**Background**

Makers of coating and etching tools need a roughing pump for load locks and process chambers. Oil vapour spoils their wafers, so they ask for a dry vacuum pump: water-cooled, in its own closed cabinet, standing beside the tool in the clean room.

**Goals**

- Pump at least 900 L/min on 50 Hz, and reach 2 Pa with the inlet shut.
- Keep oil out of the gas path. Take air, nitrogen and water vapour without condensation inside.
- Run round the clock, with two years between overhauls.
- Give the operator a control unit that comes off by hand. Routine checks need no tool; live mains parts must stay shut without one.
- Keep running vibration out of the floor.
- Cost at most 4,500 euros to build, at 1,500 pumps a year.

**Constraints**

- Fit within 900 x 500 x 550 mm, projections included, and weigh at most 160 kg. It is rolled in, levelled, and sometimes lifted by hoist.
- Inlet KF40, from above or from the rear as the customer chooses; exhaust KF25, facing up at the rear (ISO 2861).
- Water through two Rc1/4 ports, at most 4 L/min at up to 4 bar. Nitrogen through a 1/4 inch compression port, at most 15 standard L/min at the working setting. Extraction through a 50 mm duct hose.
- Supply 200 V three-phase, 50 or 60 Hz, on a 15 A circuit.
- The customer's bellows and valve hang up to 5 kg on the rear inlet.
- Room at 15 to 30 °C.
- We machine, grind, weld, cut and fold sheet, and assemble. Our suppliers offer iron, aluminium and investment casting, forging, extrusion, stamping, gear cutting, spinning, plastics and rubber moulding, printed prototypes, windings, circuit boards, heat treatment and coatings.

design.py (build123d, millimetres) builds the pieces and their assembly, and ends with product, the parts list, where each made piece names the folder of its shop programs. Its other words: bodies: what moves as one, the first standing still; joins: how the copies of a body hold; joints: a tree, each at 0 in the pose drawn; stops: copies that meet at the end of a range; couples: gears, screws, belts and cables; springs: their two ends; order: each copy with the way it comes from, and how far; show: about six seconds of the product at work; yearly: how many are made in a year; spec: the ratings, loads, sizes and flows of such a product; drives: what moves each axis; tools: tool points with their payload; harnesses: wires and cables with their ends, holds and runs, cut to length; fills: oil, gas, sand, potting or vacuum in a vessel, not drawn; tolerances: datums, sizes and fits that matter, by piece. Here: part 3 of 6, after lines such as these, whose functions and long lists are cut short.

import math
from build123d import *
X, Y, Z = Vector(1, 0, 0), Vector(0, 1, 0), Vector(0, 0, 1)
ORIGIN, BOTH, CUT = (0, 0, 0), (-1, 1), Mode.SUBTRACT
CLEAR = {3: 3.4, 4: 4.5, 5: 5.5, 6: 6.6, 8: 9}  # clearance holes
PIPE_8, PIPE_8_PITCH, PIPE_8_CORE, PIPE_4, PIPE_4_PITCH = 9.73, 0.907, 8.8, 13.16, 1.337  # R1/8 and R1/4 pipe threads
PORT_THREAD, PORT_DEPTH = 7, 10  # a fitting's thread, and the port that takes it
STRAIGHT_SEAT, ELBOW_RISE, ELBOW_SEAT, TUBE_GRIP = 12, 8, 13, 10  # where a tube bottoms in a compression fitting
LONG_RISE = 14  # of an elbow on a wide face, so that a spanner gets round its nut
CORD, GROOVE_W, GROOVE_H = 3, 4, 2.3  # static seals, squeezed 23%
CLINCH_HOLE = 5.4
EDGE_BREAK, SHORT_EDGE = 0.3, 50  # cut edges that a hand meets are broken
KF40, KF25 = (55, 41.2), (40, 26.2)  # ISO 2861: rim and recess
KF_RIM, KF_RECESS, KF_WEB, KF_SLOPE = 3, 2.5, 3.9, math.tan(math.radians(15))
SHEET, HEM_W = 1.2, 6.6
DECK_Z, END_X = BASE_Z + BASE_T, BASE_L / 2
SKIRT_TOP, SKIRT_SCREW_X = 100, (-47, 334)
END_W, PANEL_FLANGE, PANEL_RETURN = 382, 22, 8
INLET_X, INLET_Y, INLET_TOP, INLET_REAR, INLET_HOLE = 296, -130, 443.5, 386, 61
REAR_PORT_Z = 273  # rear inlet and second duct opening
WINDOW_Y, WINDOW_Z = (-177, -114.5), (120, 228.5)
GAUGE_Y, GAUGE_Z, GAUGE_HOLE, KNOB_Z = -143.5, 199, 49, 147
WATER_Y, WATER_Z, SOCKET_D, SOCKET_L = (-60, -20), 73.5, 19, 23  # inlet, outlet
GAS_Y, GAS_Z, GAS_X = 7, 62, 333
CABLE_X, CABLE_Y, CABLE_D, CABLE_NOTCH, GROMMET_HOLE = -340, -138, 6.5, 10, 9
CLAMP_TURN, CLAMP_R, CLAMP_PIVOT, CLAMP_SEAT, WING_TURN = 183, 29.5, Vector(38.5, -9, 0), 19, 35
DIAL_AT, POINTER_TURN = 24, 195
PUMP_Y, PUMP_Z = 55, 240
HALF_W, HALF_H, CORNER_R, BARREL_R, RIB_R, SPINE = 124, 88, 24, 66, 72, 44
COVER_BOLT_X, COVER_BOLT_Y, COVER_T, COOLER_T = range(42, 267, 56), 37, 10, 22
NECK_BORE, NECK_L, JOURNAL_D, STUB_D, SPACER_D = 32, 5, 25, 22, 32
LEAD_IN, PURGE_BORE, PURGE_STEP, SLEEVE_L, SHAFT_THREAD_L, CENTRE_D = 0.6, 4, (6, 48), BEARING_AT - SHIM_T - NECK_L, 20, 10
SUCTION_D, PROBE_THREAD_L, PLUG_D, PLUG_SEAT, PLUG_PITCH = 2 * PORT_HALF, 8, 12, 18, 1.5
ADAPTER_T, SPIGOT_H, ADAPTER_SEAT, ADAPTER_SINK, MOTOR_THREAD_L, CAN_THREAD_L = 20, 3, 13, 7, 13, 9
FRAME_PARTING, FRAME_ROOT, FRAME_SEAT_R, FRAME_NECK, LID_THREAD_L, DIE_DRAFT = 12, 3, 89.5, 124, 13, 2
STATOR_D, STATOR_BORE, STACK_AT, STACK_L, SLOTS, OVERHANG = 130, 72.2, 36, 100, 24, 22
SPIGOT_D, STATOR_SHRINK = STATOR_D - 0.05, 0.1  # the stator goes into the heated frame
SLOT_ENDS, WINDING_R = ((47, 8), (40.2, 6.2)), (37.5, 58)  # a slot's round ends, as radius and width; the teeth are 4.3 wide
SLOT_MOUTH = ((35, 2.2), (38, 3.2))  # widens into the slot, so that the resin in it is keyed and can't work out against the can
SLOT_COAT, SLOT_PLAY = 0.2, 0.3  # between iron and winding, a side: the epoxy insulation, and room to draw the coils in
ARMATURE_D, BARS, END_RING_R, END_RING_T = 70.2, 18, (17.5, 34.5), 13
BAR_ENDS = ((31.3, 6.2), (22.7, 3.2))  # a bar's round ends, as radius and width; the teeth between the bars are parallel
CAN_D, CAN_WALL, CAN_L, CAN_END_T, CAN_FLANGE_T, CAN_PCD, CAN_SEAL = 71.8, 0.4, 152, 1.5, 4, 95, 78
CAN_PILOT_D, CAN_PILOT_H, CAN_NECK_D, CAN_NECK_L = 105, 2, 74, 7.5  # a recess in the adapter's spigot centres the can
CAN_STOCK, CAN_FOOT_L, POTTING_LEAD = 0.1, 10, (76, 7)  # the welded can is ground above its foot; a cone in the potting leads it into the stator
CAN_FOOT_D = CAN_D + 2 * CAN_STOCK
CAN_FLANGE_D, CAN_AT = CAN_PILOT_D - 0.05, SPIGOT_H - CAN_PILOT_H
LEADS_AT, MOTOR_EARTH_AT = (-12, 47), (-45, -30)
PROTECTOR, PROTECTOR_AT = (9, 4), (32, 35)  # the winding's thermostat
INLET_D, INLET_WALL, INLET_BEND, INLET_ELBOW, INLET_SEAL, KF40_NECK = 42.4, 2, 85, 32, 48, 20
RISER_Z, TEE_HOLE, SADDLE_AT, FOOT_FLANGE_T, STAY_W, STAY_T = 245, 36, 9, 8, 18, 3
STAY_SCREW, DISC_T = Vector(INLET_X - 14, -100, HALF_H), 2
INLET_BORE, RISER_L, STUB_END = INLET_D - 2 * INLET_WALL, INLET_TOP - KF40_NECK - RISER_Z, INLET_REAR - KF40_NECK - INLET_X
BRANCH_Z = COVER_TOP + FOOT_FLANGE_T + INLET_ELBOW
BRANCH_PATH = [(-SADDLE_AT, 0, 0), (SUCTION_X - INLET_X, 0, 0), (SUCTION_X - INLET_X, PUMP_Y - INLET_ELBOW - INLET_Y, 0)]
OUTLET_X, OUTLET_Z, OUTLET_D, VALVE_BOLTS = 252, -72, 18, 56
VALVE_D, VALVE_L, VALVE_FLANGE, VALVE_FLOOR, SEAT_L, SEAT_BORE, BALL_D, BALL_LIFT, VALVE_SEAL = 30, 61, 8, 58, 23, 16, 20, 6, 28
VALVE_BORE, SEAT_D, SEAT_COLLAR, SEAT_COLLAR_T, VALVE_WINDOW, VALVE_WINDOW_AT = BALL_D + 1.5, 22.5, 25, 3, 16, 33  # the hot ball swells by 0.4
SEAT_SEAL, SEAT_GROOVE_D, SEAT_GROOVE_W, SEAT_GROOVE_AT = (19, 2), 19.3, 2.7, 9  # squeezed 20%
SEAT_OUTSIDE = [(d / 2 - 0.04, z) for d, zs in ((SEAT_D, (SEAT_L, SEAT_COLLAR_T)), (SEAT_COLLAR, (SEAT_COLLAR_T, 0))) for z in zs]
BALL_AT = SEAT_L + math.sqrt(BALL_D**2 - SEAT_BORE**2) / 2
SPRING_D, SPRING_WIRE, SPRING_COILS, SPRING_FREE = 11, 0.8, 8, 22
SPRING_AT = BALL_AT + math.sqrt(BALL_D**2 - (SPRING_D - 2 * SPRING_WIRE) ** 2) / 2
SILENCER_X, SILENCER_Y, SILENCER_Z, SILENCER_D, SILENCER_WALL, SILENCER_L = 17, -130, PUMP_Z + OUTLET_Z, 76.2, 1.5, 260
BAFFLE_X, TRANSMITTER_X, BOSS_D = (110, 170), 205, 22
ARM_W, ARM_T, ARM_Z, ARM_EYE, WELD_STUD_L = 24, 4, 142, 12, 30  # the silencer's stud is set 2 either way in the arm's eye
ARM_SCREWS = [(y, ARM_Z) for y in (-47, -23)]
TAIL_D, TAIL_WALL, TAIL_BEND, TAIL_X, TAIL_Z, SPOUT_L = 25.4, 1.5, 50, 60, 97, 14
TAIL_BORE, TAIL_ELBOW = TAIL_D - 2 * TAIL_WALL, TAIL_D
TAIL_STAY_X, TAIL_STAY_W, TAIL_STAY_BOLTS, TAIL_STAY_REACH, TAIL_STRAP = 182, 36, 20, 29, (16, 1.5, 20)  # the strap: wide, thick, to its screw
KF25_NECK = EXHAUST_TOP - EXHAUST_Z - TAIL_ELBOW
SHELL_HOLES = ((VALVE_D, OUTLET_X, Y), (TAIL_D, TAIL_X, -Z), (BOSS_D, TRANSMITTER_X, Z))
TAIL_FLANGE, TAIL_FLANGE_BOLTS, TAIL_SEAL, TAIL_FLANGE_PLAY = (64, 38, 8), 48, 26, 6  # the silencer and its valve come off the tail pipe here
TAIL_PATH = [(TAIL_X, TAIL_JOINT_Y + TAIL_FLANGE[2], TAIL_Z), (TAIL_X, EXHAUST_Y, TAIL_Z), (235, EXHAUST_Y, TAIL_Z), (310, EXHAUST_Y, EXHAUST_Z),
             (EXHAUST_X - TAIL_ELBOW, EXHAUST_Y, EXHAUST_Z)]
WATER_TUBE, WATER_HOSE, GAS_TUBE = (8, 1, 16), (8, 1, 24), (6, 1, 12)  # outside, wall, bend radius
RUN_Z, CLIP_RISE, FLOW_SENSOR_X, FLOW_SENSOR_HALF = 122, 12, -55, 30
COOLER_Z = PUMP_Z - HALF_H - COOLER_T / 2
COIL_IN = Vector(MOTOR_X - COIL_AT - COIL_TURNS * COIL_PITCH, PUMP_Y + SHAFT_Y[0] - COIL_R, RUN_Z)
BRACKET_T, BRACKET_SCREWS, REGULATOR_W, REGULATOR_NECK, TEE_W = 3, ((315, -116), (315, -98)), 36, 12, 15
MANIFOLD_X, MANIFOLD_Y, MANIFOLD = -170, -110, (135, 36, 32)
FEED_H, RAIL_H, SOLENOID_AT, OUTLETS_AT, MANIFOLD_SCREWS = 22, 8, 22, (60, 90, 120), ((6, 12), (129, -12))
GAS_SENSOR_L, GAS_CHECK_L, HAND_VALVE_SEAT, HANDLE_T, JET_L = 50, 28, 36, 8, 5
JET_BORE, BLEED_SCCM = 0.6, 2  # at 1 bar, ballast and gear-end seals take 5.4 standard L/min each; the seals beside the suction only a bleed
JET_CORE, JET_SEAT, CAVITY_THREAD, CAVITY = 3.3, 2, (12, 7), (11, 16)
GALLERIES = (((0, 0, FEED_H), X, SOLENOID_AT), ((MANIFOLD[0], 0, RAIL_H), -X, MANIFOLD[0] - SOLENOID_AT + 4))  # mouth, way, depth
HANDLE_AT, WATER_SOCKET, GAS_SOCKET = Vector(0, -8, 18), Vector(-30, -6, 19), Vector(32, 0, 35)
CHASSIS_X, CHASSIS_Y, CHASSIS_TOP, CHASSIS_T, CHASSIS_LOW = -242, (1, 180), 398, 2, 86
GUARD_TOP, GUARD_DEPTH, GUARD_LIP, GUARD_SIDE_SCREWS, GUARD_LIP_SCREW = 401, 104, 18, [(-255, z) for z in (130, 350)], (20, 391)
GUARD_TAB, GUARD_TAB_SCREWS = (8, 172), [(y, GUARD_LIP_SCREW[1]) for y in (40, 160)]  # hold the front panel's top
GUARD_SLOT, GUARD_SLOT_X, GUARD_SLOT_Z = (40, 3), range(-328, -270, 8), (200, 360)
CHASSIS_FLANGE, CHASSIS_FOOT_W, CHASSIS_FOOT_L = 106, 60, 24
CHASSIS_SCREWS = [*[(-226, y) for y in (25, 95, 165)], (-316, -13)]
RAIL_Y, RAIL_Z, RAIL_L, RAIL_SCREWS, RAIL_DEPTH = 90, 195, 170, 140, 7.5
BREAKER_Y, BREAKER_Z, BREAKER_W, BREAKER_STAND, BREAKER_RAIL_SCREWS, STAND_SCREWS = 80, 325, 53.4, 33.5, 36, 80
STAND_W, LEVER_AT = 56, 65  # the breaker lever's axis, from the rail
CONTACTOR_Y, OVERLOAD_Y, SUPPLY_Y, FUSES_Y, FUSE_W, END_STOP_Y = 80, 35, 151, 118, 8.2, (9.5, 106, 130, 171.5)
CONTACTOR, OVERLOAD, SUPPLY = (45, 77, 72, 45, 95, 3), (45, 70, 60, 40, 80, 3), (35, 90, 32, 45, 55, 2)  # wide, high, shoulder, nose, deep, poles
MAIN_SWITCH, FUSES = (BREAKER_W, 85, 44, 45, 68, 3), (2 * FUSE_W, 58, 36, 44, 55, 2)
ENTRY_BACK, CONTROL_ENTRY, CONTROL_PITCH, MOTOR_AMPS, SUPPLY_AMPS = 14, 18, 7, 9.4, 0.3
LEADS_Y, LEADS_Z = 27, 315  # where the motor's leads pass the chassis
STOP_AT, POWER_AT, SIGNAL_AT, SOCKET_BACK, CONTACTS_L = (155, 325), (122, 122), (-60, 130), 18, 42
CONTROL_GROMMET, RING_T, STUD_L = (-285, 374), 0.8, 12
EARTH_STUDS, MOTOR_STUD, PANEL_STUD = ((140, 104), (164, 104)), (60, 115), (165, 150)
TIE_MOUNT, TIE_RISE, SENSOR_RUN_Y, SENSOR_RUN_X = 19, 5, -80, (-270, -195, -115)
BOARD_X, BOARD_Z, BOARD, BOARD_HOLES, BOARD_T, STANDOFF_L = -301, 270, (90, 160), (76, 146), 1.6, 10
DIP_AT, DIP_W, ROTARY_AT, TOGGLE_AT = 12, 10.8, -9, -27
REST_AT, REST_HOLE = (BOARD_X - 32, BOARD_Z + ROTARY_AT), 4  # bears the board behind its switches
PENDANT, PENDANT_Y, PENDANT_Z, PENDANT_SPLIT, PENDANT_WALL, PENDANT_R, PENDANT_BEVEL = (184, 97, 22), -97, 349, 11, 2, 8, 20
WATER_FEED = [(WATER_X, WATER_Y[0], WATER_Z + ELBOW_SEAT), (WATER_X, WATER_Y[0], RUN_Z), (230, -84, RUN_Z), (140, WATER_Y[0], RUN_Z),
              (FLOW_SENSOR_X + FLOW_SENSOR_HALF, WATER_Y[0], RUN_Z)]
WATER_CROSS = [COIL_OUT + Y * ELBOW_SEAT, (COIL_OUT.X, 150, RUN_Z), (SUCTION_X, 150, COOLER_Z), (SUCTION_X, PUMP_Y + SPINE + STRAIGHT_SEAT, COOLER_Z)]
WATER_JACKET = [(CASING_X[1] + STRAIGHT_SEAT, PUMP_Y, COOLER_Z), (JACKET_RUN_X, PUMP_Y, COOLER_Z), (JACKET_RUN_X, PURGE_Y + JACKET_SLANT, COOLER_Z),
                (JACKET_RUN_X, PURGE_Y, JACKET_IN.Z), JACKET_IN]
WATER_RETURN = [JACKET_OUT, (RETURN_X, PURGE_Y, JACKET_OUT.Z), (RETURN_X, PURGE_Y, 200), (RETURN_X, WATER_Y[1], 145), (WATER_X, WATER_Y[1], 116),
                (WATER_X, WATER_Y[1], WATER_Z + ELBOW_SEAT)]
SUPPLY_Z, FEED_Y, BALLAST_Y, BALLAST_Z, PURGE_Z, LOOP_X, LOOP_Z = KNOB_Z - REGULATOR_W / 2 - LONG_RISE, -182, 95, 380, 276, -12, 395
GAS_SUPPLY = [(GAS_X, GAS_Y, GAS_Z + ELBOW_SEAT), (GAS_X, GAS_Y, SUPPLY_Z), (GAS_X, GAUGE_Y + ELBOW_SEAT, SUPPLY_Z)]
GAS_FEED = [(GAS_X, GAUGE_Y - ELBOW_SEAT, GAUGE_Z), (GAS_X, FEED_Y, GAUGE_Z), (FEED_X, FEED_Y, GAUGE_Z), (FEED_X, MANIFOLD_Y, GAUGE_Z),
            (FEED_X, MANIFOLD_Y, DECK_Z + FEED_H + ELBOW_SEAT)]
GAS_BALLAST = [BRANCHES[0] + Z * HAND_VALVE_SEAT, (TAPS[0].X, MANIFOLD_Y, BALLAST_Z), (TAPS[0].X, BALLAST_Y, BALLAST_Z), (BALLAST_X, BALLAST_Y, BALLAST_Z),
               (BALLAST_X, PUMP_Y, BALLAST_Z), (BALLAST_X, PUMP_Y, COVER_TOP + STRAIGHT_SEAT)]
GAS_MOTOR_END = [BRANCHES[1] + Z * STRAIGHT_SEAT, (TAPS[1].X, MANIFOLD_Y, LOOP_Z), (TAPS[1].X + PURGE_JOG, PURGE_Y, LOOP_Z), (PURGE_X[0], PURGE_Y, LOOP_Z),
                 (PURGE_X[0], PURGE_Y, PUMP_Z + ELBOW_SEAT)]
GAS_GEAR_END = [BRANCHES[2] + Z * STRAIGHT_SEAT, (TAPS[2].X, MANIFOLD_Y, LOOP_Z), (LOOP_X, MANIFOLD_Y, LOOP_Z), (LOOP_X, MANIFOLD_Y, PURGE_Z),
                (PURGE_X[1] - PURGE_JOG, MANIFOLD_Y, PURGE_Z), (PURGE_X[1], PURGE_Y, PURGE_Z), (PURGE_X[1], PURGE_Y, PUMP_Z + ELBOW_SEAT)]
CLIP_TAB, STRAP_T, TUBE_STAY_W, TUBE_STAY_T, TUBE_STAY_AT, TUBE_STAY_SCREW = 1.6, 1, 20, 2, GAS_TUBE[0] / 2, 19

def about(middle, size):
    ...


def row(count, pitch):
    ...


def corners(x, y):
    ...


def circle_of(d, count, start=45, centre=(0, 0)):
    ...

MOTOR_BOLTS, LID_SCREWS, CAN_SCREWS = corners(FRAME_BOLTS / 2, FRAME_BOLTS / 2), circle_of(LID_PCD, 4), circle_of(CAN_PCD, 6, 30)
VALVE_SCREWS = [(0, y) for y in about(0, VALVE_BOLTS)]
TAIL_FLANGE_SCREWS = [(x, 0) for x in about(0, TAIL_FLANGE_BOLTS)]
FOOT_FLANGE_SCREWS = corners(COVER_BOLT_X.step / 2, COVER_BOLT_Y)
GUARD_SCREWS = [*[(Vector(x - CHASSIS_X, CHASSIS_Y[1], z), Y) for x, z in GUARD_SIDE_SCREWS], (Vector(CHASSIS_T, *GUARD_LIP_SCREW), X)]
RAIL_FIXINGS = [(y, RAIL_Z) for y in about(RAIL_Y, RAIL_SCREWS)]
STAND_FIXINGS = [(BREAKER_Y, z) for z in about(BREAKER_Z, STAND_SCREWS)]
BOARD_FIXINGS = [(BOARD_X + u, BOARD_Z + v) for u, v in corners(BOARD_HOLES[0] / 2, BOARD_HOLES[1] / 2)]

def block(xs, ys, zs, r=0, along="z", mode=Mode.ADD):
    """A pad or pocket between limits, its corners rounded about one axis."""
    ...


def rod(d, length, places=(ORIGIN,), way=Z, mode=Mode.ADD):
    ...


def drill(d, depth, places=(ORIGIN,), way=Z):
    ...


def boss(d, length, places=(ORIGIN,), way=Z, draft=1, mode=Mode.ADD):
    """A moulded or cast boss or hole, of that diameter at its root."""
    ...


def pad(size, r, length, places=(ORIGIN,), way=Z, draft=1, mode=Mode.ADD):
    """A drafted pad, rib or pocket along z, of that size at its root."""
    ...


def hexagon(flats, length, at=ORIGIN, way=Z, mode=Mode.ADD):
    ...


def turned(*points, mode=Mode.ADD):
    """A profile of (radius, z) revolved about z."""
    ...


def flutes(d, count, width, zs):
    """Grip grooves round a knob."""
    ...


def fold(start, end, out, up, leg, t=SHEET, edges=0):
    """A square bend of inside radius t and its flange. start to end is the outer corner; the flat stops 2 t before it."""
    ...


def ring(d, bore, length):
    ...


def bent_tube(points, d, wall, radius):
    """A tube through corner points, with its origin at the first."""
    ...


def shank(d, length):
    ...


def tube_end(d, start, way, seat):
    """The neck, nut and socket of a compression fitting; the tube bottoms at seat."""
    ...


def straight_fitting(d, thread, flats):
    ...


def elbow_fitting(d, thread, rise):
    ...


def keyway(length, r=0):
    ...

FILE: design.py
def cable_gland(d, high, leads):
    cap = d / 2 + 2.5
    with BuildPart() as gland:
        rod(d, 8, way=-Z)
        hexagon(d + 3, 3.5)
        rod(d - 0.4, 5.5)
        turned((0, 5.5), (cap, 5.5), (cap, high - 6), (cap - 3, high), (0, high))
        drill(d - 6, 18, [(0, 0, -8)])
        drill(leads, high)  # its seal, drawn tight
    return gland.part


def slot_pattern(ends, count):
    """Pear-shaped slots round the axis; each end is a radius and a width."""
    (outer, wide), (inner, narrow) = ends
    lean = math.degrees(math.asin((wide - narrow) / 2 / (outer - inner)))
    flanks = [[X * r + X.rotate(Axis.Z, side * (90 + lean)) * d / 2 for r, d in ends] for side in BOTH]
    with BuildSketch(mode=Mode.PRIVATE) as slot:
        with BuildLine():
            for flank in flanks:
                Line(*flank)
            for one, other, crest in zip(*flanks, (outer + wide / 2, inner - narrow / 2)):
                ThreePointArc(one, (crest, 0), other)
        make_face()
    with BuildSketch(mode=Mode.PRIVATE) as slots:
        with PolarLocations(0, count):
            add(slot.sketch)
    return slots.sketch


def stator_slots(inset=0):
    return slot_pattern([(r, width - 2 * inset) for r, width in SLOT_ENDS], SLOTS).rotate(Axis.Z, 180 / SLOTS)


def slot_mouths():
    with BuildSketch(mode=Mode.PRIVATE) as mouths:
        with PolarLocations(0, SLOTS, 180 / SLOTS):
            Polygon(*[(r, side * width / 2) for side in BOTH for r, width in SLOT_MOUTH[::-side]], align=None)
    return mouths.sketch


def stator_stack(stock=0):
    with BuildPart() as core:
        add(ring(STATOR_D + STATOR_SHRINK + 2 * stock, STATOR_BORE - 2 * stock, STACK_L))
        extrude(stator_slots(), STACK_L, dir=Z, mode=CUT)
        extrude(slot_mouths(), STACK_L, dir=Z, mode=CUT)
    return core.part


def make_stator_core():
    return stator_stack()


def make_stator_winding():
    """Three phases, two poles, 200 V."""
    with BuildPart() as winding:
        for z in (-OVERHANG, STACK_L):
            turned((WINDING_R[0], z), (WINDING_R[1], z), (WINDING_R[1], z + OVERHANG), (WINDING_R[0], z + OVERHANG))
        rims = winding.edges().filter_by(GeomType.CIRCLE).group_by(Axis.Z)
        fillet(rims[0] + rims[-1], 6)
        extrude(stator_slots(SLOT_COAT + SLOT_PLAY), STACK_L, dir=Z)
        drill(*PROTECTOR, [(*PROTECTOR_AT, STACK_L + OVERHANG)], -Z)  # the thermostat is laced into the coil ends
    return winding.part


def make_winding_thermostat():
    return ring(PROTECTOR[0], 0, PROTECTOR[1])


def make_stator_potting():
    winding, deep = make_stator_winding(), OVERHANG + 2.5
    with BuildPart() as resin:
        rod(STATOR_D, deep, way=-Z)
        rod(FRAME_NECK, deep, [(0, 0, STACK_L)])
        extrude(slot_mouths(), STACK_L, dir=Z)  # it also soaks the wires and fills the play round them
        turned((0, -deep), (POTTING_LEAD[0] / 2, -deep), (STATOR_BORE / 2, POTTING_LEAD[1] - deep), (STATOR_BORE / 2, STACK_L + deep), (0, STACK_L + deep), mode=CUT)
        add(winding, mode=CUT)
        drill(*PROTECTOR, [(*PROTECTOR_AT, STACK_L + OVERHANG)], -Z)
        for d, at in ((12, LEADS_AT), (6, PROTECTOR_AT)):  # the leads come out here
            drill(d, deep - OVERHANG + 1, [(*at, STACK_L + deep)], -Z)
    return resin.part


def make_motor_rotor_core():
    with BuildPart() as core:
        add(ring(ARMATURE_D, STUB_D, STACK_L))
        keyway(STACK_L)
        extrude(slot_pattern(BAR_ENDS, BARS), STACK_L, dir=Z, mode=CUT)
    return core.part


def make_motor_rotor_cage():
    inner, outer = END_RING_R
    with BuildPart() as cage:
        for z, way in ((0, -1), (STACK_L, 1)):
            turned((inner, z), (outer, z), (outer - 0.5, z + END_RING_T * way), (inner + 0.5, z + END_RING_T * way))
        extrude(slot_pattern(BAR_ENDS, BARS), STACK_L, dir=Z)
    return cage.part


def make_motor_spacer():
    return ring(SPACER_D, JOURNAL_D, ADAPTER_T + STACK_AT)


def make_can_tube():
    """Thin, and of an alloy that conducts badly, since the field drives eddy currents in it."""
    with BuildPart() as tube:
        rod(CAN_D, CAN_L)
        rod(CAN_FOOT_D, CAN_FOOT_L)
        drill(CAN_D - 2 * CAN_WALL, CAN_L)
    return tube.part


def make_can_end():
    return ring(CAN_D - 2 * CAN_WALL, 0, CAN_END_T)


CAN_FLANGE = [(CAN_NECK_D / 2, CAN_NECK_L), (CAN_NECK_D / 2, CAN_FLANGE_T), (CAN_FLANGE_D / 2, CAN_FLANGE_T), (CAN_FLANGE_D / 2, LEAD_IN), (CAN_FLANGE_D / 2 - LEAD_IN, 0)]


def make_can_flange():
    """The thin neck takes the can's weld."""
    with BuildPart() as flange:
        turned((CAN_FOOT_D / 2, 0), (CAN_FOOT_D / 2, CAN_NECK_L), *CAN_FLANGE)
        drill(CLEAR[4], CAN_FLANGE_T, CAN_SCREWS)
    return flange.part


# ======== Inlet
def kf_outside(size, tube, neck):
    """From the weld to the sealing face, as (radius, z); both edges of the rim are broken."""
    rim = size[0] / 2
    back = [(r, -KF_RIM - KF_SLOPE * (rim - r)) for r in (tube / 2, rim - EDGE_BREAK)]
    return [(tube / 2, -neck), *back, (rim, EDGE_BREAK - KF_RIM), (rim, -EDGE_BREAK), (rim - EDGE_BREAK, 0)]


def kf_recess(size, bore):
    """From the sealing face into the bore, with both edges broken."""
    recess, floor = size[1] / 2, -KF_RECESS
    return [(recess + EDGE_BREAK, 0), (recess, -EDGE_BREAK), (recess, floor), (bore / 2 + EDGE_BREAK, floor), (bore / 2, floor - EDGE_BREAK)]


def kf_flange(size, tube, bore, neck):
    """ISO 2861 weld flange. Origin: the sealing face, which looks along z."""
    with BuildPart() as flange:
        turned(*kf_outside(size, tube, neck), *kf_recess(size, bore), (bore / 2, -neck))
    return flange.part


def make_inlet_flange():  # KF40
    return kf_flange(KF40, INLET_D, INLET_BORE, KF40_NECK)


def make_inlet_riser():
    """Its shut lower end catches what falls down the foreline."""
    with BuildPart() as riser:
        add(ring(INLET_D, INLET_BORE, RISER_L))
        drill(TEE_HOLE, INLET_D, [(0, 0, REAR_PORT_Z - RISER_Z)], X)
        drill(TEE_HOLE, INLET_D, [(0, 0, BRANCH_Z - RISER_Z)], -X)
    return riser.part


def make_riser_cap():
    return ring(INLET_D, 0, DISC_T)


def saddle():
    """Copes a tube onto the riser, whose axis is z."""
    Cylinder(INLET_D / 2, 2 * INLET_D, mode=CUT)


def make_rear_inlet_stub():
    with BuildPart() as stub:
        rod(INLET_D, STUB_END - SADDLE_AT, [(SADDLE_AT, 0, 0)], X)
        drill(INLET_BORE, STUB_END, way=X)
        saddle()
    return stub.part


def make_inlet_branch():
    with BuildPart() as branch:
        with Locations(BRANCH_PATH[0]):
            add(bent_tube(BRANCH_PATH, INLET_D, INLET_WALL, INLET_BEND))
        saddle()
    return branch.part


def weld_elbow(d, wall, radius):
    """Origin: where its two axes meet; it opens toward x and z."""
    with BuildPart() as elbow:
        with BuildSketch(Plane.XY.offset(radius)):
            Circle(d / 2)
            Circle(d / 2 - wall, mode=CUT)
        revolve(axis=Axis((radius, 0, radius), -Y), revolution_arc=90)
    return elbow.part


def make_inlet_elbow():
    return weld_elbow(INLET_D, INLET_WALL, INLET_ELBOW)


def make_inlet_foot_flange():
    with BuildPart() as flange:
        block(about(0, COVER_BOLT_X.step + 14), (-SPINE, SPINE), (0, FOOT_FLANGE_T), 6)
        drill(INLET_BORE, FOOT_FLANGE_T)
        drill(CLEAR[6], FOOT_FLANGE_T, FOOT_FLANGE_SCREWS)
        face_groove(INLET_SEAL)
    return flange.part


def face_groove(bore):
    inner, outer = about((bore + CORD) / 2, GROOVE_W)
    turned((inner, 0), (outer, 0), (outer, GROOVE_H), (inner, GROOVE_H), mode=CUT)


def make_inlet_stay():
    """Its web stands on edge, and its foot lies on top of the bearing plate. Origin: under the web, beside the bolt."""
    reach, t, foot = PUMP_Y + STAY_SCREW.Y - INLET_Y - INLET_D / 2, STAY_T, about(0, STAY_W)
    with BuildPart() as stay:
        block(about(0, t), (-reach, foot[1]), (3 * t, 3 * t + STAY_W))
        block(about(0, t), foot, (2 * t, 3 * t))
        fold(*[(t / 2, y, 0) for y in foot], -Z, -X, 24, t)
        drill(CLEAR[6], t, [(STAY_SCREW.X - INLET_X, 0, 0)])
    return stay.part


def make_centring_ring():  # KF40
    with BuildPart() as piece:
        Cylinder(20.5, 8)
        Cylinder(21, KF_WEB)
        Hole(20)
    return piece.part


def make_centring_seal():
    with BuildPart() as seal:
        with BuildSketch(Plane.XZ):
            with Locations((23.8, 0)):
                RectangleRounded(5.6, KF_WEB, 0.4 * KF_WEB)  # squeezed between the faces
        revolve(axis=Axis.Z)
    return seal.part


def make_inlet_blank():  # KF40
    rim, recess = KF40[0] / 2, KF40[1] / 2
    hub = 44.5 / 2
    back = KF_RIM + KF_SLOPE * (rim - hub)
    with BuildPart() as blank:
        turned((0, KF_RECESS), (recess, KF_RECESS), (recess, 0), (rim, 0), (rim, KF_RIM), (hub, back), (hub, back + 0.5), (0, back + 0.5))
    return blank.part


def make_clamp_body():
    """One pressed band. Its flanks lie on the backs of both flanges, and are cut away opposite the bolt, where it springs open."""
    flank = [(r, KF_WEB / 2 + KF_RIM + KF_SLOPE * (KF40[0] / 2 - r)) for r in (CLAMP_R, 23.5)]
    vee = [*flank, (23.5, 7), (CLAMP_R - 0.5, 5.6), (CLAMP_R + 1, 4)]
    strip = [(CLAMP_R, 4), (CLAMP_R + 1, 4)]
    with BuildPart() as band:
        for half, begin, end in ((vee, 24, 148), (strip, 148, 212), (vee, 212, 348)):
            with BuildSketch(Plane.XZ.rotated((0, 0, begin))):
                Polygon(*half, *[(r, -z) for r, z in reversed(half)], align=None)
            revolve(axis=Axis.Z, revolution_arc=end - begin)
        block((28, CLAMP_PIVOT.X + 4), about(CLAMP_PIVOT.Y, 8), (-4, 4), 2)
        block((32.5, CLAMP_PIVOT.X + 5), about(CLAMP_PIVOT.Y, 10), (-2.6, 2.6), mode=CUT)
        rod(3, 8, [CLAMP_PIVOT - Z * 4])
        block((24.5, CLAMP_PIVOT.X + 5), (CLAMP_SEAT - 5, CLAMP_SEAT), (-4.5, 4.5), 1.5)
        block((CLAMP_PIVOT.X - 2.5, CLAMP_PIVOT.X + 6), (0, CLAMP_SEAT), (-2.6, 2.6), mode=CUT)
    return band.part


def make_clamp_bolt():
    with BuildPart() as bolt:
        Cylinder(4, 5)
        rod(5, 38, [(0, 2, 0)], Y)
        Hole(1.55)
    return bolt.part


def make_wing_nut():
    with BuildPart() as wing:
        turned((0, 0), (5.5, 0), (5.5, 13), (3.5, 18), (0, 18))
        with BuildSketch(Plane.XZ) as wings:
            Polygon((-5, 5), (5, 5), (12.5, 10), (12.5, 19), (-12.5, 19), (-12.5, 10), align=None)
            fillet(wings.vertices(), 3)
        extrude(amount=2.8, both=True)
        drill(5, 16)
    return wing.part


# ======== Exhaust
def valve_casting(stock=0):
    with BuildPart() as body:
        block((-20, 20), about(0, VALVE_BOLTS + 16), (-stock, VALVE_FLANGE), 12)
        rod(VALVE_D, VALVE_L)
        drill(VALVE_BORE, VALVE_FLOOR + stock, [(0, 0, VALVE_FLOOR)], -Z)
        rod(7, VALVE_FLOOR - BALL_AT - BALL_D / 2 - BALL_LIFT, [(0, 0, VALVE_FLOOR)], -Z)  # lift stop and spring guide
        fillet(body.edges().filter_by(lambda edge: edge.is_closed and edge.center().Z > 0), 0.8)
        drill(VALVE_WINDOW, VALVE_D, [(-VALVE_D / 2, 0, VALVE_WINDOW_AT)], X)
    return body.part


def make_valve_body():
    """Welded into the silencer; gas leaves by its two windows. Origin: the face on the casing."""
    with BuildPart() as body:
        add(valve_casting())
        drill(SEAT_D, SEAT_L + 0.5)
        drill(SEAT_COLLAR, SEAT_COLLAR_T)
        boss(SEAT_D + 2 * LEAD_IN, LEAD_IN, [(0, 0, SEAT_COLLAR_T)], Z, 45, CUT)
        drill(CLEAR[6], VALVE_FLANGE, VALVE_SCREWS)
        face_groove(VALVE_SEAL)
    return body.part


def make_valve_seat():
    with BuildPart() as seat:
        turned((SEAT_BORE / 2, 0), (SEAT_BORE / 2, SEAT_L), *SEAT_OUTSIDE)
        near, far = about(SEAT_GROOVE_AT, SEAT_GROOVE_W)
        turned((SEAT_GROOVE_D / 2, near), (SEAT_D, near), (SEAT_D, far), (SEAT_GROOVE_D / 2, far), mode=CUT)
    return seat.part


def make_valve_ball():
    with BuildPart() as ball:
        Sphere(BALL_D / 2)
    return ball.part


def make_valve_spring():
    return ring(SPRING_D, SPRING_D - 2 * SPRING_WIRE, VALVE_FLOOR - SPRING_AT)


def make_silencer_shell():
    with BuildPart() as shell:
        rod(SILENCER_D, SILENCER_L, way=X)
        drill(SILENCER_D - 2 * SILENCER_WALL, SILENCER_L, way=X)
        for d, x, way in SHELL_HOLES:
            drill(d, SILENCER_D, [(x - SILENCER_X, 0, 0)], way)
    return shell.part


def make_silencer_cap():
    return ring(SILENCER_D, 0, DISC_T)


def make_silencer_arm():
    """Hangs the silencer's far end on the pump's leg, wherever the valve's flange has put it. Origin: in its eye."""
    screws = [(y - SILENCER_Y, 0) for y, _ in ARM_SCREWS]
    with BuildPart() as arm:
        block((-ARM_W / 2, screws[-1][0] + 9), about(0, ARM_W), (0, ARM_T), 5)
        drill(ARM_EYE, ARM_T)
        drill(CLEAR[6], ARM_T, screws)
    return arm.part


def make_silencer_stud():  # ISO 13918 PT
    with BuildPart() as stud:
        turned((0, 0), (4.5, 0), (4.5, 1), (3.6, 1), (3.6, 2), (4, 2), (4, WELD_STUD_L - 0.75), (3.25, WELD_STUD_L), (0, WELD_STUD_L))
    return stud.part


def make_silencer_baffle():
    with BuildPart() as baffle:
        rod(SILENCER_D - 2 * SILENCER_WALL, DISC_T)
        drill(10, DISC_T, circle_of(52, 8, 0))
    return baffle.part

def make_transmitter_boss():  # G1/4
    return ring(BOSS_D, PIPE_4, 14)


def make_pressure_transmitter():
    with BuildPart() as sensor:
        rod(PIPE_4, 12, way=-Z)
        hexagon(22, 8)
        turned((0, 8), (11, 8), (11, 40), (6, 42), (6, 52), (0, 52))
        drill(3, 10, [(0, 0, -12)])
    return sensor.part


def make_silencer_spout():
    return ring(TAIL_D, TAIL_BORE, SPOUT_L)


def make_exhaust_elbow():
    return weld_elbow(TAIL_D, TAIL_WALL, TAIL_ELBOW)


def tail_joint_half(screw_hole):
    """Origin: the middle of the sealing face."""
    wide, high, t = TAIL_FLANGE
    with BuildPart() as flange:
        block(about(0, wide), about(0, high), (0, t), 10)
        drill(TAIL_BORE, t)
        drill(screw_hole, t, TAIL_FLANGE_SCREWS)
    return flange.part


def make_silencer_flange():
    with BuildPart() as flange:
        add(tail_joint_half(CLEAR[6]))
        face_groove(TAIL_SEAL)
    return flange.part


def make_tail_flange():
    return tail_joint_half(6)


def make_tail_pipe():
    return bent_tube(TAIL_PATH, TAIL_D, TAIL_WALL, TAIL_BEND)


def make_tail_pipe_stay():
    """Hangs the tail pipe under the cooler, and takes the exhaust line's load off the silencer. Origin: on the pipe's axis."""
    t, half, web, top = STAY_T, TAIL_STAY_W / 2, TAIL_D / 2, COOLER_Z - COOLER_T / 2 - TAIL_Z
    with BuildPart() as stay:
        block((-half, half), (web, web + t), (-8, top - 2 * t))
        fold((-half, web, top), (half, web, top), Z, Y, TAIL_STAY_REACH - web + 10, t)
        drill(CLEAR[5], t, [(0, web, TAIL_STRAP[2])], Y)
        with BuildSketch(Plane.XY.offset(top)):
            with Locations(*[(x, TAIL_STAY_REACH) for x in about(0, TAIL_STAY_BOLTS)]):
                SlotCenterToCenter(3, CLEAR[6], rotation=90)
        extrude(amount=-t, mode=CUT)
    return stay.part


def make_tail_pipe_strap():
    return pipe_strap(TAIL_D, *TAIL_STRAP)


def make_exhaust_flange():  # KF25
    return kf_flange(KF25, TAIL_D, TAIL_BORE, KF25_NECK)


def make_temperature_probe():
    with BuildPart() as probe:
        shank(6, PROBE_THREAD_L)
        hexagon(10, 5)
        rod(6, 22)
    return probe.part


# ======== Cooling water
def make_water_socket():  # Rc1/4 at both ends
    return ring(SOCKET_D, PIPE_4, SOCKET_L)


def make_water_plug():  # R1/4
    with BuildPart() as plug:
        hexagon(14, 7)
        shank(PIPE_4, PORT_THREAD)
    return plug.part


def make_water_elbow():
    return elbow_fitting(WATER_TUBE[0], PIPE_4, ELBOW_RISE)


def make_jacket_elbow():
    return elbow_fitting(WATER_TUBE[0], PIPE_4, LONG_RISE)


def make_water_connector():
    return straight_fitting(WATER_TUBE[0], PIPE_4, 17)


def make_coil_union():
    with BuildPart() as union:
        block((-7, 7), (-7, 7), (-7, 7), 2)
        for way in (X, Z):
            tube_end(WATER_TUBE[0], ORIGIN, way, ELBOW_SEAT)
        drill(6.5, ELBOW_SEAT + 4, [(0, 0, -4)])
        drill(6, ELBOW_SEAT, way=X)
    return union.part


def make_water_flow_sensor():
    with BuildPart() as sensor:
        block((-22, 22), (-12, 12), (-12, 26), 3, "x")
        rod(8, 8, [WATER_SOCKET], X)  # M8 socket
        for way in (X, -X):
            tube_end(WATER_TUBE[0], ORIGIN, way, FLOW_SENSOR_HALF)
        drill(6, 2 * FLOW_SENSOR_HALF, [(-FLOW_SENSOR_HALF, 0, 0)], X)
    return sensor.part


def make_water_feed_tube():
    return bent_tube(WATER_FEED, *WATER_HOSE)


def make_water_link_tube():
    return ring(WATER_TUBE[0], WATER_TUBE[0] - 2 * WATER_TUBE[1], FLOW_SENSOR_X - FLOW_SENSOR_HALF - COIL_IN.X - ELBOW_SEAT)


def make_water_cross_tube():
    return bent_tube(WATER_CROSS, *WATER_TUBE)


def make_water_jacket_tube():
    return bent_tube(WATER_JACKET, *WATER_TUBE)


def make_water_return_tube():
    return bent_tube(WATER_RETURN, *WATER_HOSE)


def make_tube_clip():
    d, r = WATER_TUBE[0], WATER_TUBE[0] / 2
    with BuildPart() as clip:
        rod(d + CLIP_TAB, 12, [(-6, 0, 0)], X)
        block((-6, 6), (r + 1 - CLIP_TAB, r + 1), (0, CLIP_RISE + 6))
        drill(d, 12, [(-6, 0, 0)], X)
        drill(CLEAR[5], 2, [(0, r - 1, CLIP_RISE)], Y)
    return clip.part


# ======== Nitrogen
def make_gas_bulkhead():  # 1/4 inch compression outside
    knee = (0, 0, GAS_X - END_X)
    with BuildPart() as fitting:
        hexagon(16, 5, way=-Z)
        rod(11.1, 20 - knee[2], [knee])
        block((-6, 6), (-6, 6), about(knee[2], 12), 2)
        tube_end(GAS_TUBE[0], knee, X, ELBOW_SEAT)
        drill(4.8, 23 - knee[2], [(0, 0, 20)], -Z)
        drill(4, ELBOW_SEAT, [knee], X)
    return fitting.part


def make_gas_cap():
    with BuildPart() as cap:
        hexagon(14.3, 12)
        rod(12, 14)
        drill(11.1, 10)
    return cap.part


def make_gas_elbow():
    return elbow_fitting(GAS_TUBE[0], PIPE_8, LONG_RISE)


def make_gas_connector():
    return straight_fitting(GAS_TUBE[0], PIPE_8, 14)


def make_regulator_bracket():
    """Stands behind the rear panel's window. Origin: on the floor, under the outer face."""
    t, foot = BRACKET_T, (-148, -90)
    with BuildPart() as bracket:
        block((-t, 0), (WINDOW_Y[0] - 6, foot[1]), (SKIRT_TOP + 5, WINDOW_Z[1] + 7), 3, "x")
        block((-t, 0), foot, (DECK_Z + 2 * t, WINDOW_Z[0]))
        fold((0, foot[0], DECK_Z), (0, foot[1], DECK_Z), -Z, -X, 42, t)
        drill(GAUGE_HOLE, t, [(0, GAUGE_Y, GAUGE_Z)], -X)
        drill(30.5, t, [(0, GAUGE_Y, KNOB_Z)], -X)
        drill(CLEAR[5], t, [(x - END_X, y, DECK_Z) for x, y in BRACKET_SCREWS])
    return bracket.part


def make_regulator_body():
    half, ports = REGULATOR_W / 2, GAS_X - END_X + BRACKET_T
    with BuildPart() as body:
        block((-half, half), (-half, half), (-32, 0), 5)
        rod(30, REGULATOR_NECK)
        rod(8, REGULATOR_NECK + 13)
        drill(4, REGULATOR_W, [(0, -half, ports)], Y)
        for side in BOTH:
            drill(PIPE_8, PORT_DEPTH, [(0, side * half, ports)], Y * -side)
    return body.part


def make_regulator_nut():
    with BuildPart() as piece:
        turned((15, 0), (20, 0), (20, 4), (17.5, 4), (17, 7), (15, 7))
        flutes(40, 12, 4, (0, 4))
    return piece.part


def make_regulator_knob():
    with BuildPart() as knob:
        turned((4.05, 0), (14, 0), (14, 20), (12.5, 22), (0, 22), (0, 13), (4.05, 13))
        flutes(28, 36, 0.8, (2, 22))
    return knob.part


def make_gauge_tee():
    knee = Vector(0, 0, GAUGE_Z - KNOB_Z - REGULATOR_W / 2)
    with BuildPart() as tee:
        rod(PIPE_8, PORT_THREAD, way=-Z)
        hexagon(12, knee.Z)
        block(about(0, TEE_W), about(0, TEE_W), about(knee.Z, TEE_W))
        tube_end(GAS_TUBE[0], knee, -Y, ELBOW_SEAT)
        drill(4.5, knee.Z + PORT_THREAD + 3, [(0, 0, -PORT_THREAD)])
        drill(4, ELBOW_SEAT, [knee], -Y)
        drill(PIPE_8, 6, [knee + X * (TEE_W / 2)], -X)
    return tee.part


def make_gauge_case():
    with BuildPart() as case:
        rod(PIPE_8, 5, way=-Z)
        block((-6, 6), (-6, 6), (0, 7))
        turned((0, 7), (19, 7), (20.5, 8.5), (20.5, 23), (21.5, 23), (21.5, 28), (20.5, 29), (19.5, 29), (19.5, DIAL_AT), (0, DIAL_AT))
        rod(1.5, 2.5, [(0, 0, DIAL_AT)])
        drill(2, 8, [(0, 0, -5)])
    return case.part


def make_gauge_dial():
    with BuildPart() as dial:
        add(ring(39, 3, 0.6))
        with BuildSketch(Plane.XY.offset(0.6)):
            with PolarLocations(17.5, 21, -45, 270, endpoint=True):
                Rectangle(2, 0.3)
            with PolarLocations(16.5, 5, -45, 270, endpoint=True):
                Rectangle(4, 0.7)
        extrude(amount=-0.4, mode=CUT)
        rod(3.5, 1.1, [(x, -8) for x in (-3.5, 3.5)])  # the movement's screws
    return dial.part


def make_gauge_pointer():
    with BuildPart() as pointer:
        with BuildSketch():
            Polygon((-9, -1.2), (17, -0.2), (17, 0.2), (-9, 1.2), align=None)
            Circle(2.2)
            Circle(0.78, mode=CUT)
        extrude(amount=0.5)
    return pointer.part


def make_gauge_window():
    return ring(39, 0, 1)


def make_purge_manifold():
    """The feed enters the solenoid's cavity from the side and leaves at its floor, along a rail under the three restrictors."""
    long, wide, high = MANIFOLD
    outlets = [(x, 0, high) for x in OUTLETS_AT]
    with BuildPart() as manifold:
        block((0, long), about(0, wide), (0, high))
        for mouth, way, depth in GALLERIES:
            drill(PIPE_8_CORE, depth, [mouth], way)
            drill(PIPE_8, PORT_DEPTH, [mouth], way)
        for d, depth in (CAVITY_THREAD, CAVITY):
            drill(d, depth, [(SOLENOID_AT, 0, high)], -Z)
        drill(JET_CORE, high - RAIL_H, [(SOLENOID_AT, 0, high), *outlets], -Z)
        drill(4, PORT_DEPTH + JET_SEAT + JET_L + 1, outlets, -Z)
        drill(PIPE_8_CORE, PORT_DEPTH + JET_SEAT, outlets, -Z)
        drill(PIPE_8, PORT_DEPTH, outlets, -Z)
        drill(CLEAR[5], high, MANIFOLD_SCREWS)
    return manifold.part


def make_restrictor():
    with BuildPart() as jet:
        rod(4, JET_L, way=-Z)
        drill(JET_BORE, JET_L, way=-Z)
        hexagon(2, 2.5, way=-Z, mode=CUT)
    return jet.part


def make_seal_bleed():
    with BuildPart() as bleed:
        add(make_restrictor())
        rod(JET_BORE, 2, [(0, 0, -JET_L)])  # porous plug
    return bleed.part


def make_manifold_plug():  # DIN 906
    with BuildPart() as plug:
        shank(PIPE_8, PORT_THREAD)
        hexagon(5, 4, way=-Z, mode=CUT)
    return plug.part


def make_solenoid_valve():
    with BuildPart() as valve:
        turned((0, 46), (5, 46), (5, 41), (14, 41), (14, 6), (6, 6), (6, -6), (4, -6), (4, -16), (0, -16))
        hexagon(17, 6)
        drill(3, 8, [(0, 0, -16)])
        drill(2.5, 8, [(-4, 0, -10)], X)
    return valve.part


def inline_unit(length):
    """The R1/8 stud, port and bore of a unit that screws into the next."""
    rod(PIPE_8, PORT_THREAD, way=-Z)
    drill(PIPE_8, PORT_DEPTH, [(0, 0, length)], -Z)
    drill(4, length + PORT_THREAD, [(0, 0, length)], -Z)


def make_gas_flow_sensor():
    with BuildPart() as sensor:
        block((-9, 24), (-9, 9), (0, GAS_SENSOR_L), 2)
        rod(8, 8, [GAS_SOCKET], -X)  # M8 socket
        inline_unit(GAS_SENSOR_L)
    return sensor.part


def make_gas_check_valve():
    with BuildPart() as valve:
        hexagon(14, GAS_CHECK_L)
        inline_unit(GAS_CHECK_L)
    return valve.part


def make_ballast_valve_body():
    with BuildPart() as body:
        rod(PIPE_8, PORT_THREAD, way=-Z)
        block((-8, 8), (-8, 8), (0, 28), 3)
        tube_end(GAS_TUBE[0], ORIGIN, Z, HAND_VALVE_SEAT)
        rod(5, HANDLE_T + 1, [HANDLE_AT], -Y)
        rod(8, 1.5, [HANDLE_AT - Y * (HANDLE_T + 0.1)], -Y)  # the handle's screw
        drill(4, HAND_VALVE_SEAT + PORT_THREAD, [(0, 0, -PORT_THREAD)])
    return body.part


def make_ballast_valve_handle():
    with BuildPart() as handle:
        rod(12, HANDLE_T)
        block((0, 22), (-3, 3), (3, HANDLE_T), 2)
        drill(5.1, HANDLE_T)
    return handle.part


def pipe_strap(d, width, t, rise):
    r, wide = d / 2, about(0, width)
    with BuildPart() as strap:
        block(wide, (r - t, r), (0, rise + 6))
        for radius, mode in ((r + t, Mode.ADD), (r, CUT)):
            rod(2 * radius, width, [(wide[0], 0, 0)], X, mode)
            block(wide, (0, r), (-radius, radius), mode=mode)
        split(bisect_by=Plane.XZ.offset(-r))
        drill(CLEAR[5], r, [(0, 0, rise)], Y)
    return strap.part


def make_gas_clip():
    return pipe_strap(GAS_TUBE[0], 12, STRAP_T, CLIP_RISE)


def tube_stay(high):
    """Origin: the axis of the tube that its clip holds."""
    t, half = TUBE_STAY_T, TUBE_STAY_W / 2
    with BuildPart() as stay:
        block((-half, half), (TUBE_STAY_AT, TUBE_STAY_AT + t), (2 * t - high, CLIP_RISE + 8))
        fold((-half, TUBE_STAY_AT, -high), (half, TUBE_STAY_AT, -high), -Z, Y, TUBE_STAY_SCREW + 4, t)
        drill(CLEAR[5], t, [(0, TUBE_STAY_AT, CLIP_RISE)], Y)
        drill(CLEAR[5], t, [(0, TUBE_STAY_SCREW, -high)])
    return stay.part


def make_feed_tube_stay():
    return tube_stay(GAUGE_Z - DECK_Z)


def make_ballast_tube_stay():
    return tube_stay(BALLAST_Z - PUMP_Z - HALF_H)


def make_purge_tube_stay():
    return tube_stay(PUMP_Y - HALF_W - MANIFOLD_Y)


def make_gas_supply_tube():
    return bent_tube(GAS_SUPPLY, *GAS_TUBE)


def make_gas_feed_tube():
    return bent_tube(GAS_FEED, *GAS_TUBE)


def make_ballast_tube():
    return bent_tube(GAS_BALLAST, *GAS_TUBE)


def make_motor_purge_tube():
    return bent_tube(GAS_MOTOR_END, *GAS_TUBE)


def make_gear_purge_tube():
    return bent_tube(GAS_GEAR_END, *GAS_TUBE)


# ======== Electrics
def make_chassis():
    """Carries the switchgear and screens it from the pump's heat. Origin: on the floor, under the mounting face."""
    t, (y0, y1), low = CHASSIS_T, CHASSIS_Y, DECK_Z + 2 * CHASSIS_T
    with BuildPart() as chassis:
        block((0, t), (y0 + 2 * t, y1 - 2 * t), (low, CHASSIS_TOP))
        fold((0, y0 + 2 * t, DECK_Z), (0, y1 - 2 * t, DECK_Z), -Z, X, CHASSIS_FOOT_L, t)
        fold((t, y0, CHASSIS_LOW), (t, y0, CHASSIS_TOP), -Y, -X, CHASSIS_FLANGE, t)
        foot = (t - CHASSIS_FLANGE, t - CHASSIS_FLANGE + CHASSIS_FOOT_W)  # the long flange braces the plate
        block(foot, (y0, y0 + t), (low, CHASSIS_LOW))
        fold(*[(x, y0 + t, DECK_Z) for x in foot], -Z, -Y, CHASSIS_FOOT_L, t)
        fold((t, y1, CHASSIS_LOW), (t, y1, CHASSIS_TOP), Y, -X, 25, t)
        drill(CLEAR[5], t, [(x - CHASSIS_X, y, DECK_Z) for x, y in CHASSIS_SCREWS])
        drill(CLINCH_HOLE, t, [(0, y, z) for y, z in (*RAIL_FIXINGS, *STAND_FIXINGS)], X)
        drill(4.2, t, [(x - CHASSIS_X, y0, z) for x, z in BOARD_FIXINGS], Y)
        drill(GROMMET_HOLE, t, [(0, LEADS_Y, LEADS_Z)], X)
        drill(GROMMET_HOLE, t, [(CONTROL_GROMMET[0] - CHASSIS_X, y0, CONTROL_GROMMET[1])], Y)
        drill(5, t, [(0, y, z) for y, z in (*EARTH_STUDS, MOTOR_STUD)], X)
        drill(REST_HOLE, t, [(REST_AT[0] - CHASSIS_X, y0, REST_AT[1])], Y)
        for at, out in GUARD_SCREWS:
            drill(CLINCH_HOLE, t, [at], -out)
    return chassis.part


def make_switchgear_cover():
    """Shuts the top and the side of the mains bay and holds the front panel before it, since the cabinet opens without a tool. Origin: the chassis's."""
    t, bend = SHEET, 2 * SHEET
    front, back, side, top = CHASSIS_T - GUARD_DEPTH, CHASSIS_T + t, CHASSIS_Y[1] + t, GUARD_TOP
    flat, panel = (front + bend, back - bend), -END_X - CHASSIS_X
    with BuildPart() as cover:
        block(flat, (CHASSIS_Y[0], side - bend), (top - t, top))
        fold((flat[0], side, top), (flat[1], side, top), Y, -Z, top - CHASSIS_LOW)
        fold((back, CHASSIS_Y[0], top), (back, side - 2 * bend, top), X, -Z, GUARD_LIP)
        fold((front, side, CHASSIS_LOW), (front, side, top - 2 * bend), -X, -Y, PANEL_RETURN)
        block((panel + bend, flat[0]), GUARD_TAB, (top - t, top))
        fold(*[(panel, y, top) for y in GUARD_TAB], -X, -Z, GUARD_LIP)
        drill(CLINCH_HOLE, t, [(panel, *at) for at in GUARD_TAB_SCREWS], X)
        for at, out in GUARD_SCREWS:
            drill(CLEAR[5], t, [at], out)
        with BuildSketch(Plane.XZ.offset(-side)):
            with Locations(*[(x - CHASSIS_X, z) for x in GUARD_SLOT_X for z in GUARD_SLOT_Z]):
                SlotOverall(*GUARD_SLOT, rotation=90)
        extrude(amount=t, mode=CUT)
    return cover.part


def make_board_rest():
    r, high = REST_HOLE / 2, STANDOFF_L - CHASSIS_T
    with BuildPart() as rest:
        turned((0, high), (2, high), (3.5, 0), (r - 0.05, 0), (r - 0.05, -CHASSIS_T), (r + 0.4, -CHASSIS_T), (r - 0.8, -CHASSIS_T - 3), (0, -CHASSIS_T - 3))
    return rest.part


def make_breaker_stand():
    t, half, wide = CHASSIS_T, STAND_W / 2, about(0, STAND_W)
    with BuildPart() as stand:
        block(wide, (2 * t - half, half - 2 * t), (BREAKER_STAND - t, BREAKER_STAND))
        for s in BOTH:
            fold((wide[0], s * half, BREAKER_STAND), (wide[1], s * half, BREAKER_STAND), Y * s, -Z, BREAKER_STAND - 2 * t, t)
            fold((wide[0], s * (half - t), 0), (wide[1], s * (half - t), 0), -Z, Y * s, 21, t)
        drill(CLEAR[4], t, [(0, y) for y in about(0, STAND_SCREWS)])
        drill(CLINCH_HOLE, t, [(x, 0, BREAKER_STAND) for x in about(0, BREAKER_RAIL_SCREWS)], -Z)
    return stand.part


def din_rail(length, screws):  # EN 60715, 35 x 7.5
    long = about(0, length)
    with BuildPart() as rail:
        block(long, about(0, 27), (0, RAIL_DEPTH))
        block(long, about(0, 35), (RAIL_DEPTH - 1, RAIL_DEPTH))
        block(long, about(0, 25), (1, RAIL_DEPTH), mode=CUT)
        drill(CLEAR[4], 1, [(x, 0) for x in about(0, screws)])
    return rail.part


def rail_device(wide, high, shoulder, nose, deep, poles, controls=0):
    """A case that clips on the rail, with a wire entry and a screw above and below for each pole, and control terminals on top. Origin: on the rail's face."""
    across = about(0, wide)
    with BuildPart() as case:
        block(across, about(0, high), (-3, shoulder))
        block(across, about(0, nose), (0, deep))
        block(across, about(0, 35), (-1, 0), mode=CUT)
        block(across, about(0, 34), (-3, -1), mode=CUT)
        for s in BOTH if poles else ():
            drill(4, 8, [(x, s * high / 2, shoulder - ENTRY_BACK) for x in row(poles, wide / poles)], Y * -s)
            drill(4, 3, [(x, s * (high + nose) / 4, shoulder) for x in row(poles, wide / poles)], -Z)
        if controls:
            drill(3, 8, [(x, high / 2, CONTROL_ENTRY) for x in row(controls, CONTROL_PITCH)], -Y)
    return case.part


def make_breaker():
    with BuildPart() as breaker:
        add(rail_device(*MAIN_SWITCH))
        drill(14.2, 44.2, [(-22.1, 0, LEVER_AT)], X)
    return breaker.part


def make_breaker_lever():
    with BuildPart() as lever:
        rod(14, 44, [(-22, 0, 0)], X)
        with Locations(Rotation(-25, 0, 0)):
            Box(44, 4, 16, align=(Align.CENTER, Align.CENTER, Align.MIN))
    return lever.part


def make_contactor():
    return rail_device(*CONTACTOR, 2)


def make_overload_relay():
    return rail_device(*OVERLOAD, 4)


def make_power_supply():
    return rail_device(*SUPPLY)


def make_fuse_terminal():
    return rail_device(FUSE_W, *FUSES[1:-1], 1)


def make_end_stop():
    return rail_device(6, 48, 20, 30, 35, 0)


def make_tie_mount():
    """The bundle lies on it along x."""
    with BuildPart() as mount:
        block(about(0, TIE_MOUNT), about(0, TIE_MOUNT), (0, 1.8), 1.5)
        block(about(0, 9), about(0, 5), (0, TIE_RISE))
        block(about(0, 5), about(0, 5), (1.8, TIE_RISE - 1.2), mode=CUT)
    return mount.part


def make_control_board():
    with BuildPart() as board:
        block(about(0, BOARD[0]), about(0, BOARD[1]), (0, BOARD_T))
        drill(3.2, BOARD_T, corners(BOARD_HOLES[0] / 2, BOARD_HOLES[1] / 2))
    return board.part


def make_dip_switch():
    with BuildPart() as switch:
        block((0, DIP_W), (-11, 11), (0, 10))
        for i in range(8):
            block((-1.5, 0), about(2.54 * (i - 3.5), 1.5), (4, 8))
    return switch.part


def make_address_switch():
    with BuildPart() as switch:
        block((0, 7), (-5, 5), (0, 10))
        rod(7, 1, [(0, 0, 5)], -X)
        block((-1, 0), (-0.4, 0.4), (3, 7), mode=CUT)
    return switch.part


def make_mode_switch():
    with BuildPart() as switch:
        block((0, 10), (-6.5, 6.5), (0, 10))
        rod(6, 5, [(0, 0, 5)], -X)
        rod(2.8, 11, [(-3, 0, 5)], Vector(-1, -0.2, 0))
    return switch.part


def panel_socket(d, pins, pin):
    """A circular connector that a jam nut holds in the panel."""
    with BuildPart() as socket:
        turned((0, -SOCKET_BACK), (d / 2, -SOCKET_BACK), (d / 2, 0), (d / 2 + 4, 0), (d / 2 + 4, 3), (d / 2, 3), (d / 2, 17), (d / 2 - 2, 17), (d / 2 - 2, 4), (0, 4))
        rod(pin, 10, [(x, y, 4) for x, y in circle_of(d / 2, pins)])
    return socket.part


def make_power_inlet():
    return panel_socket(30, 4, 2.4)


def make_signal_socket():
    return panel_socket(20, 8, 1)


def make_stop_button_body():
    with BuildPart() as body:
        turned((0, -16), (11, -16), (11, 0), (15, 0), (15, 8), (8.05, 8), (8.05, -4), (0, -4))
    return body.part


def make_stop_button_head():
    with BuildPart() as head:
        turned((0, 0), (8, 0), (8, 14), (20, 16), (20, 22), (14, 26), (0, 27))
    return head.part


def make_stop_button_contacts():
    with BuildPart() as contacts:
        block((-15, 15), (-20, 20), (0, CONTACTS_L), 3)
        drill(3, 8, [(x, 0, CONTACTS_L) for x in row(4, CONTROL_PITCH)], -Z)
        drill(22, 16)
    return contacts.part


# ======== Pendant
def pendant_outline(inset, deep, way, draft, mode=Mode.ADD):
    """The pendant's outline, set in from the edge and drawn from the split line."""
    pad([size - 2 * inset for size in PENDANT[:2]], PENDANT_R - inset, deep, [(0, 0, PENDANT_SPLIT)], way, draft, mode)
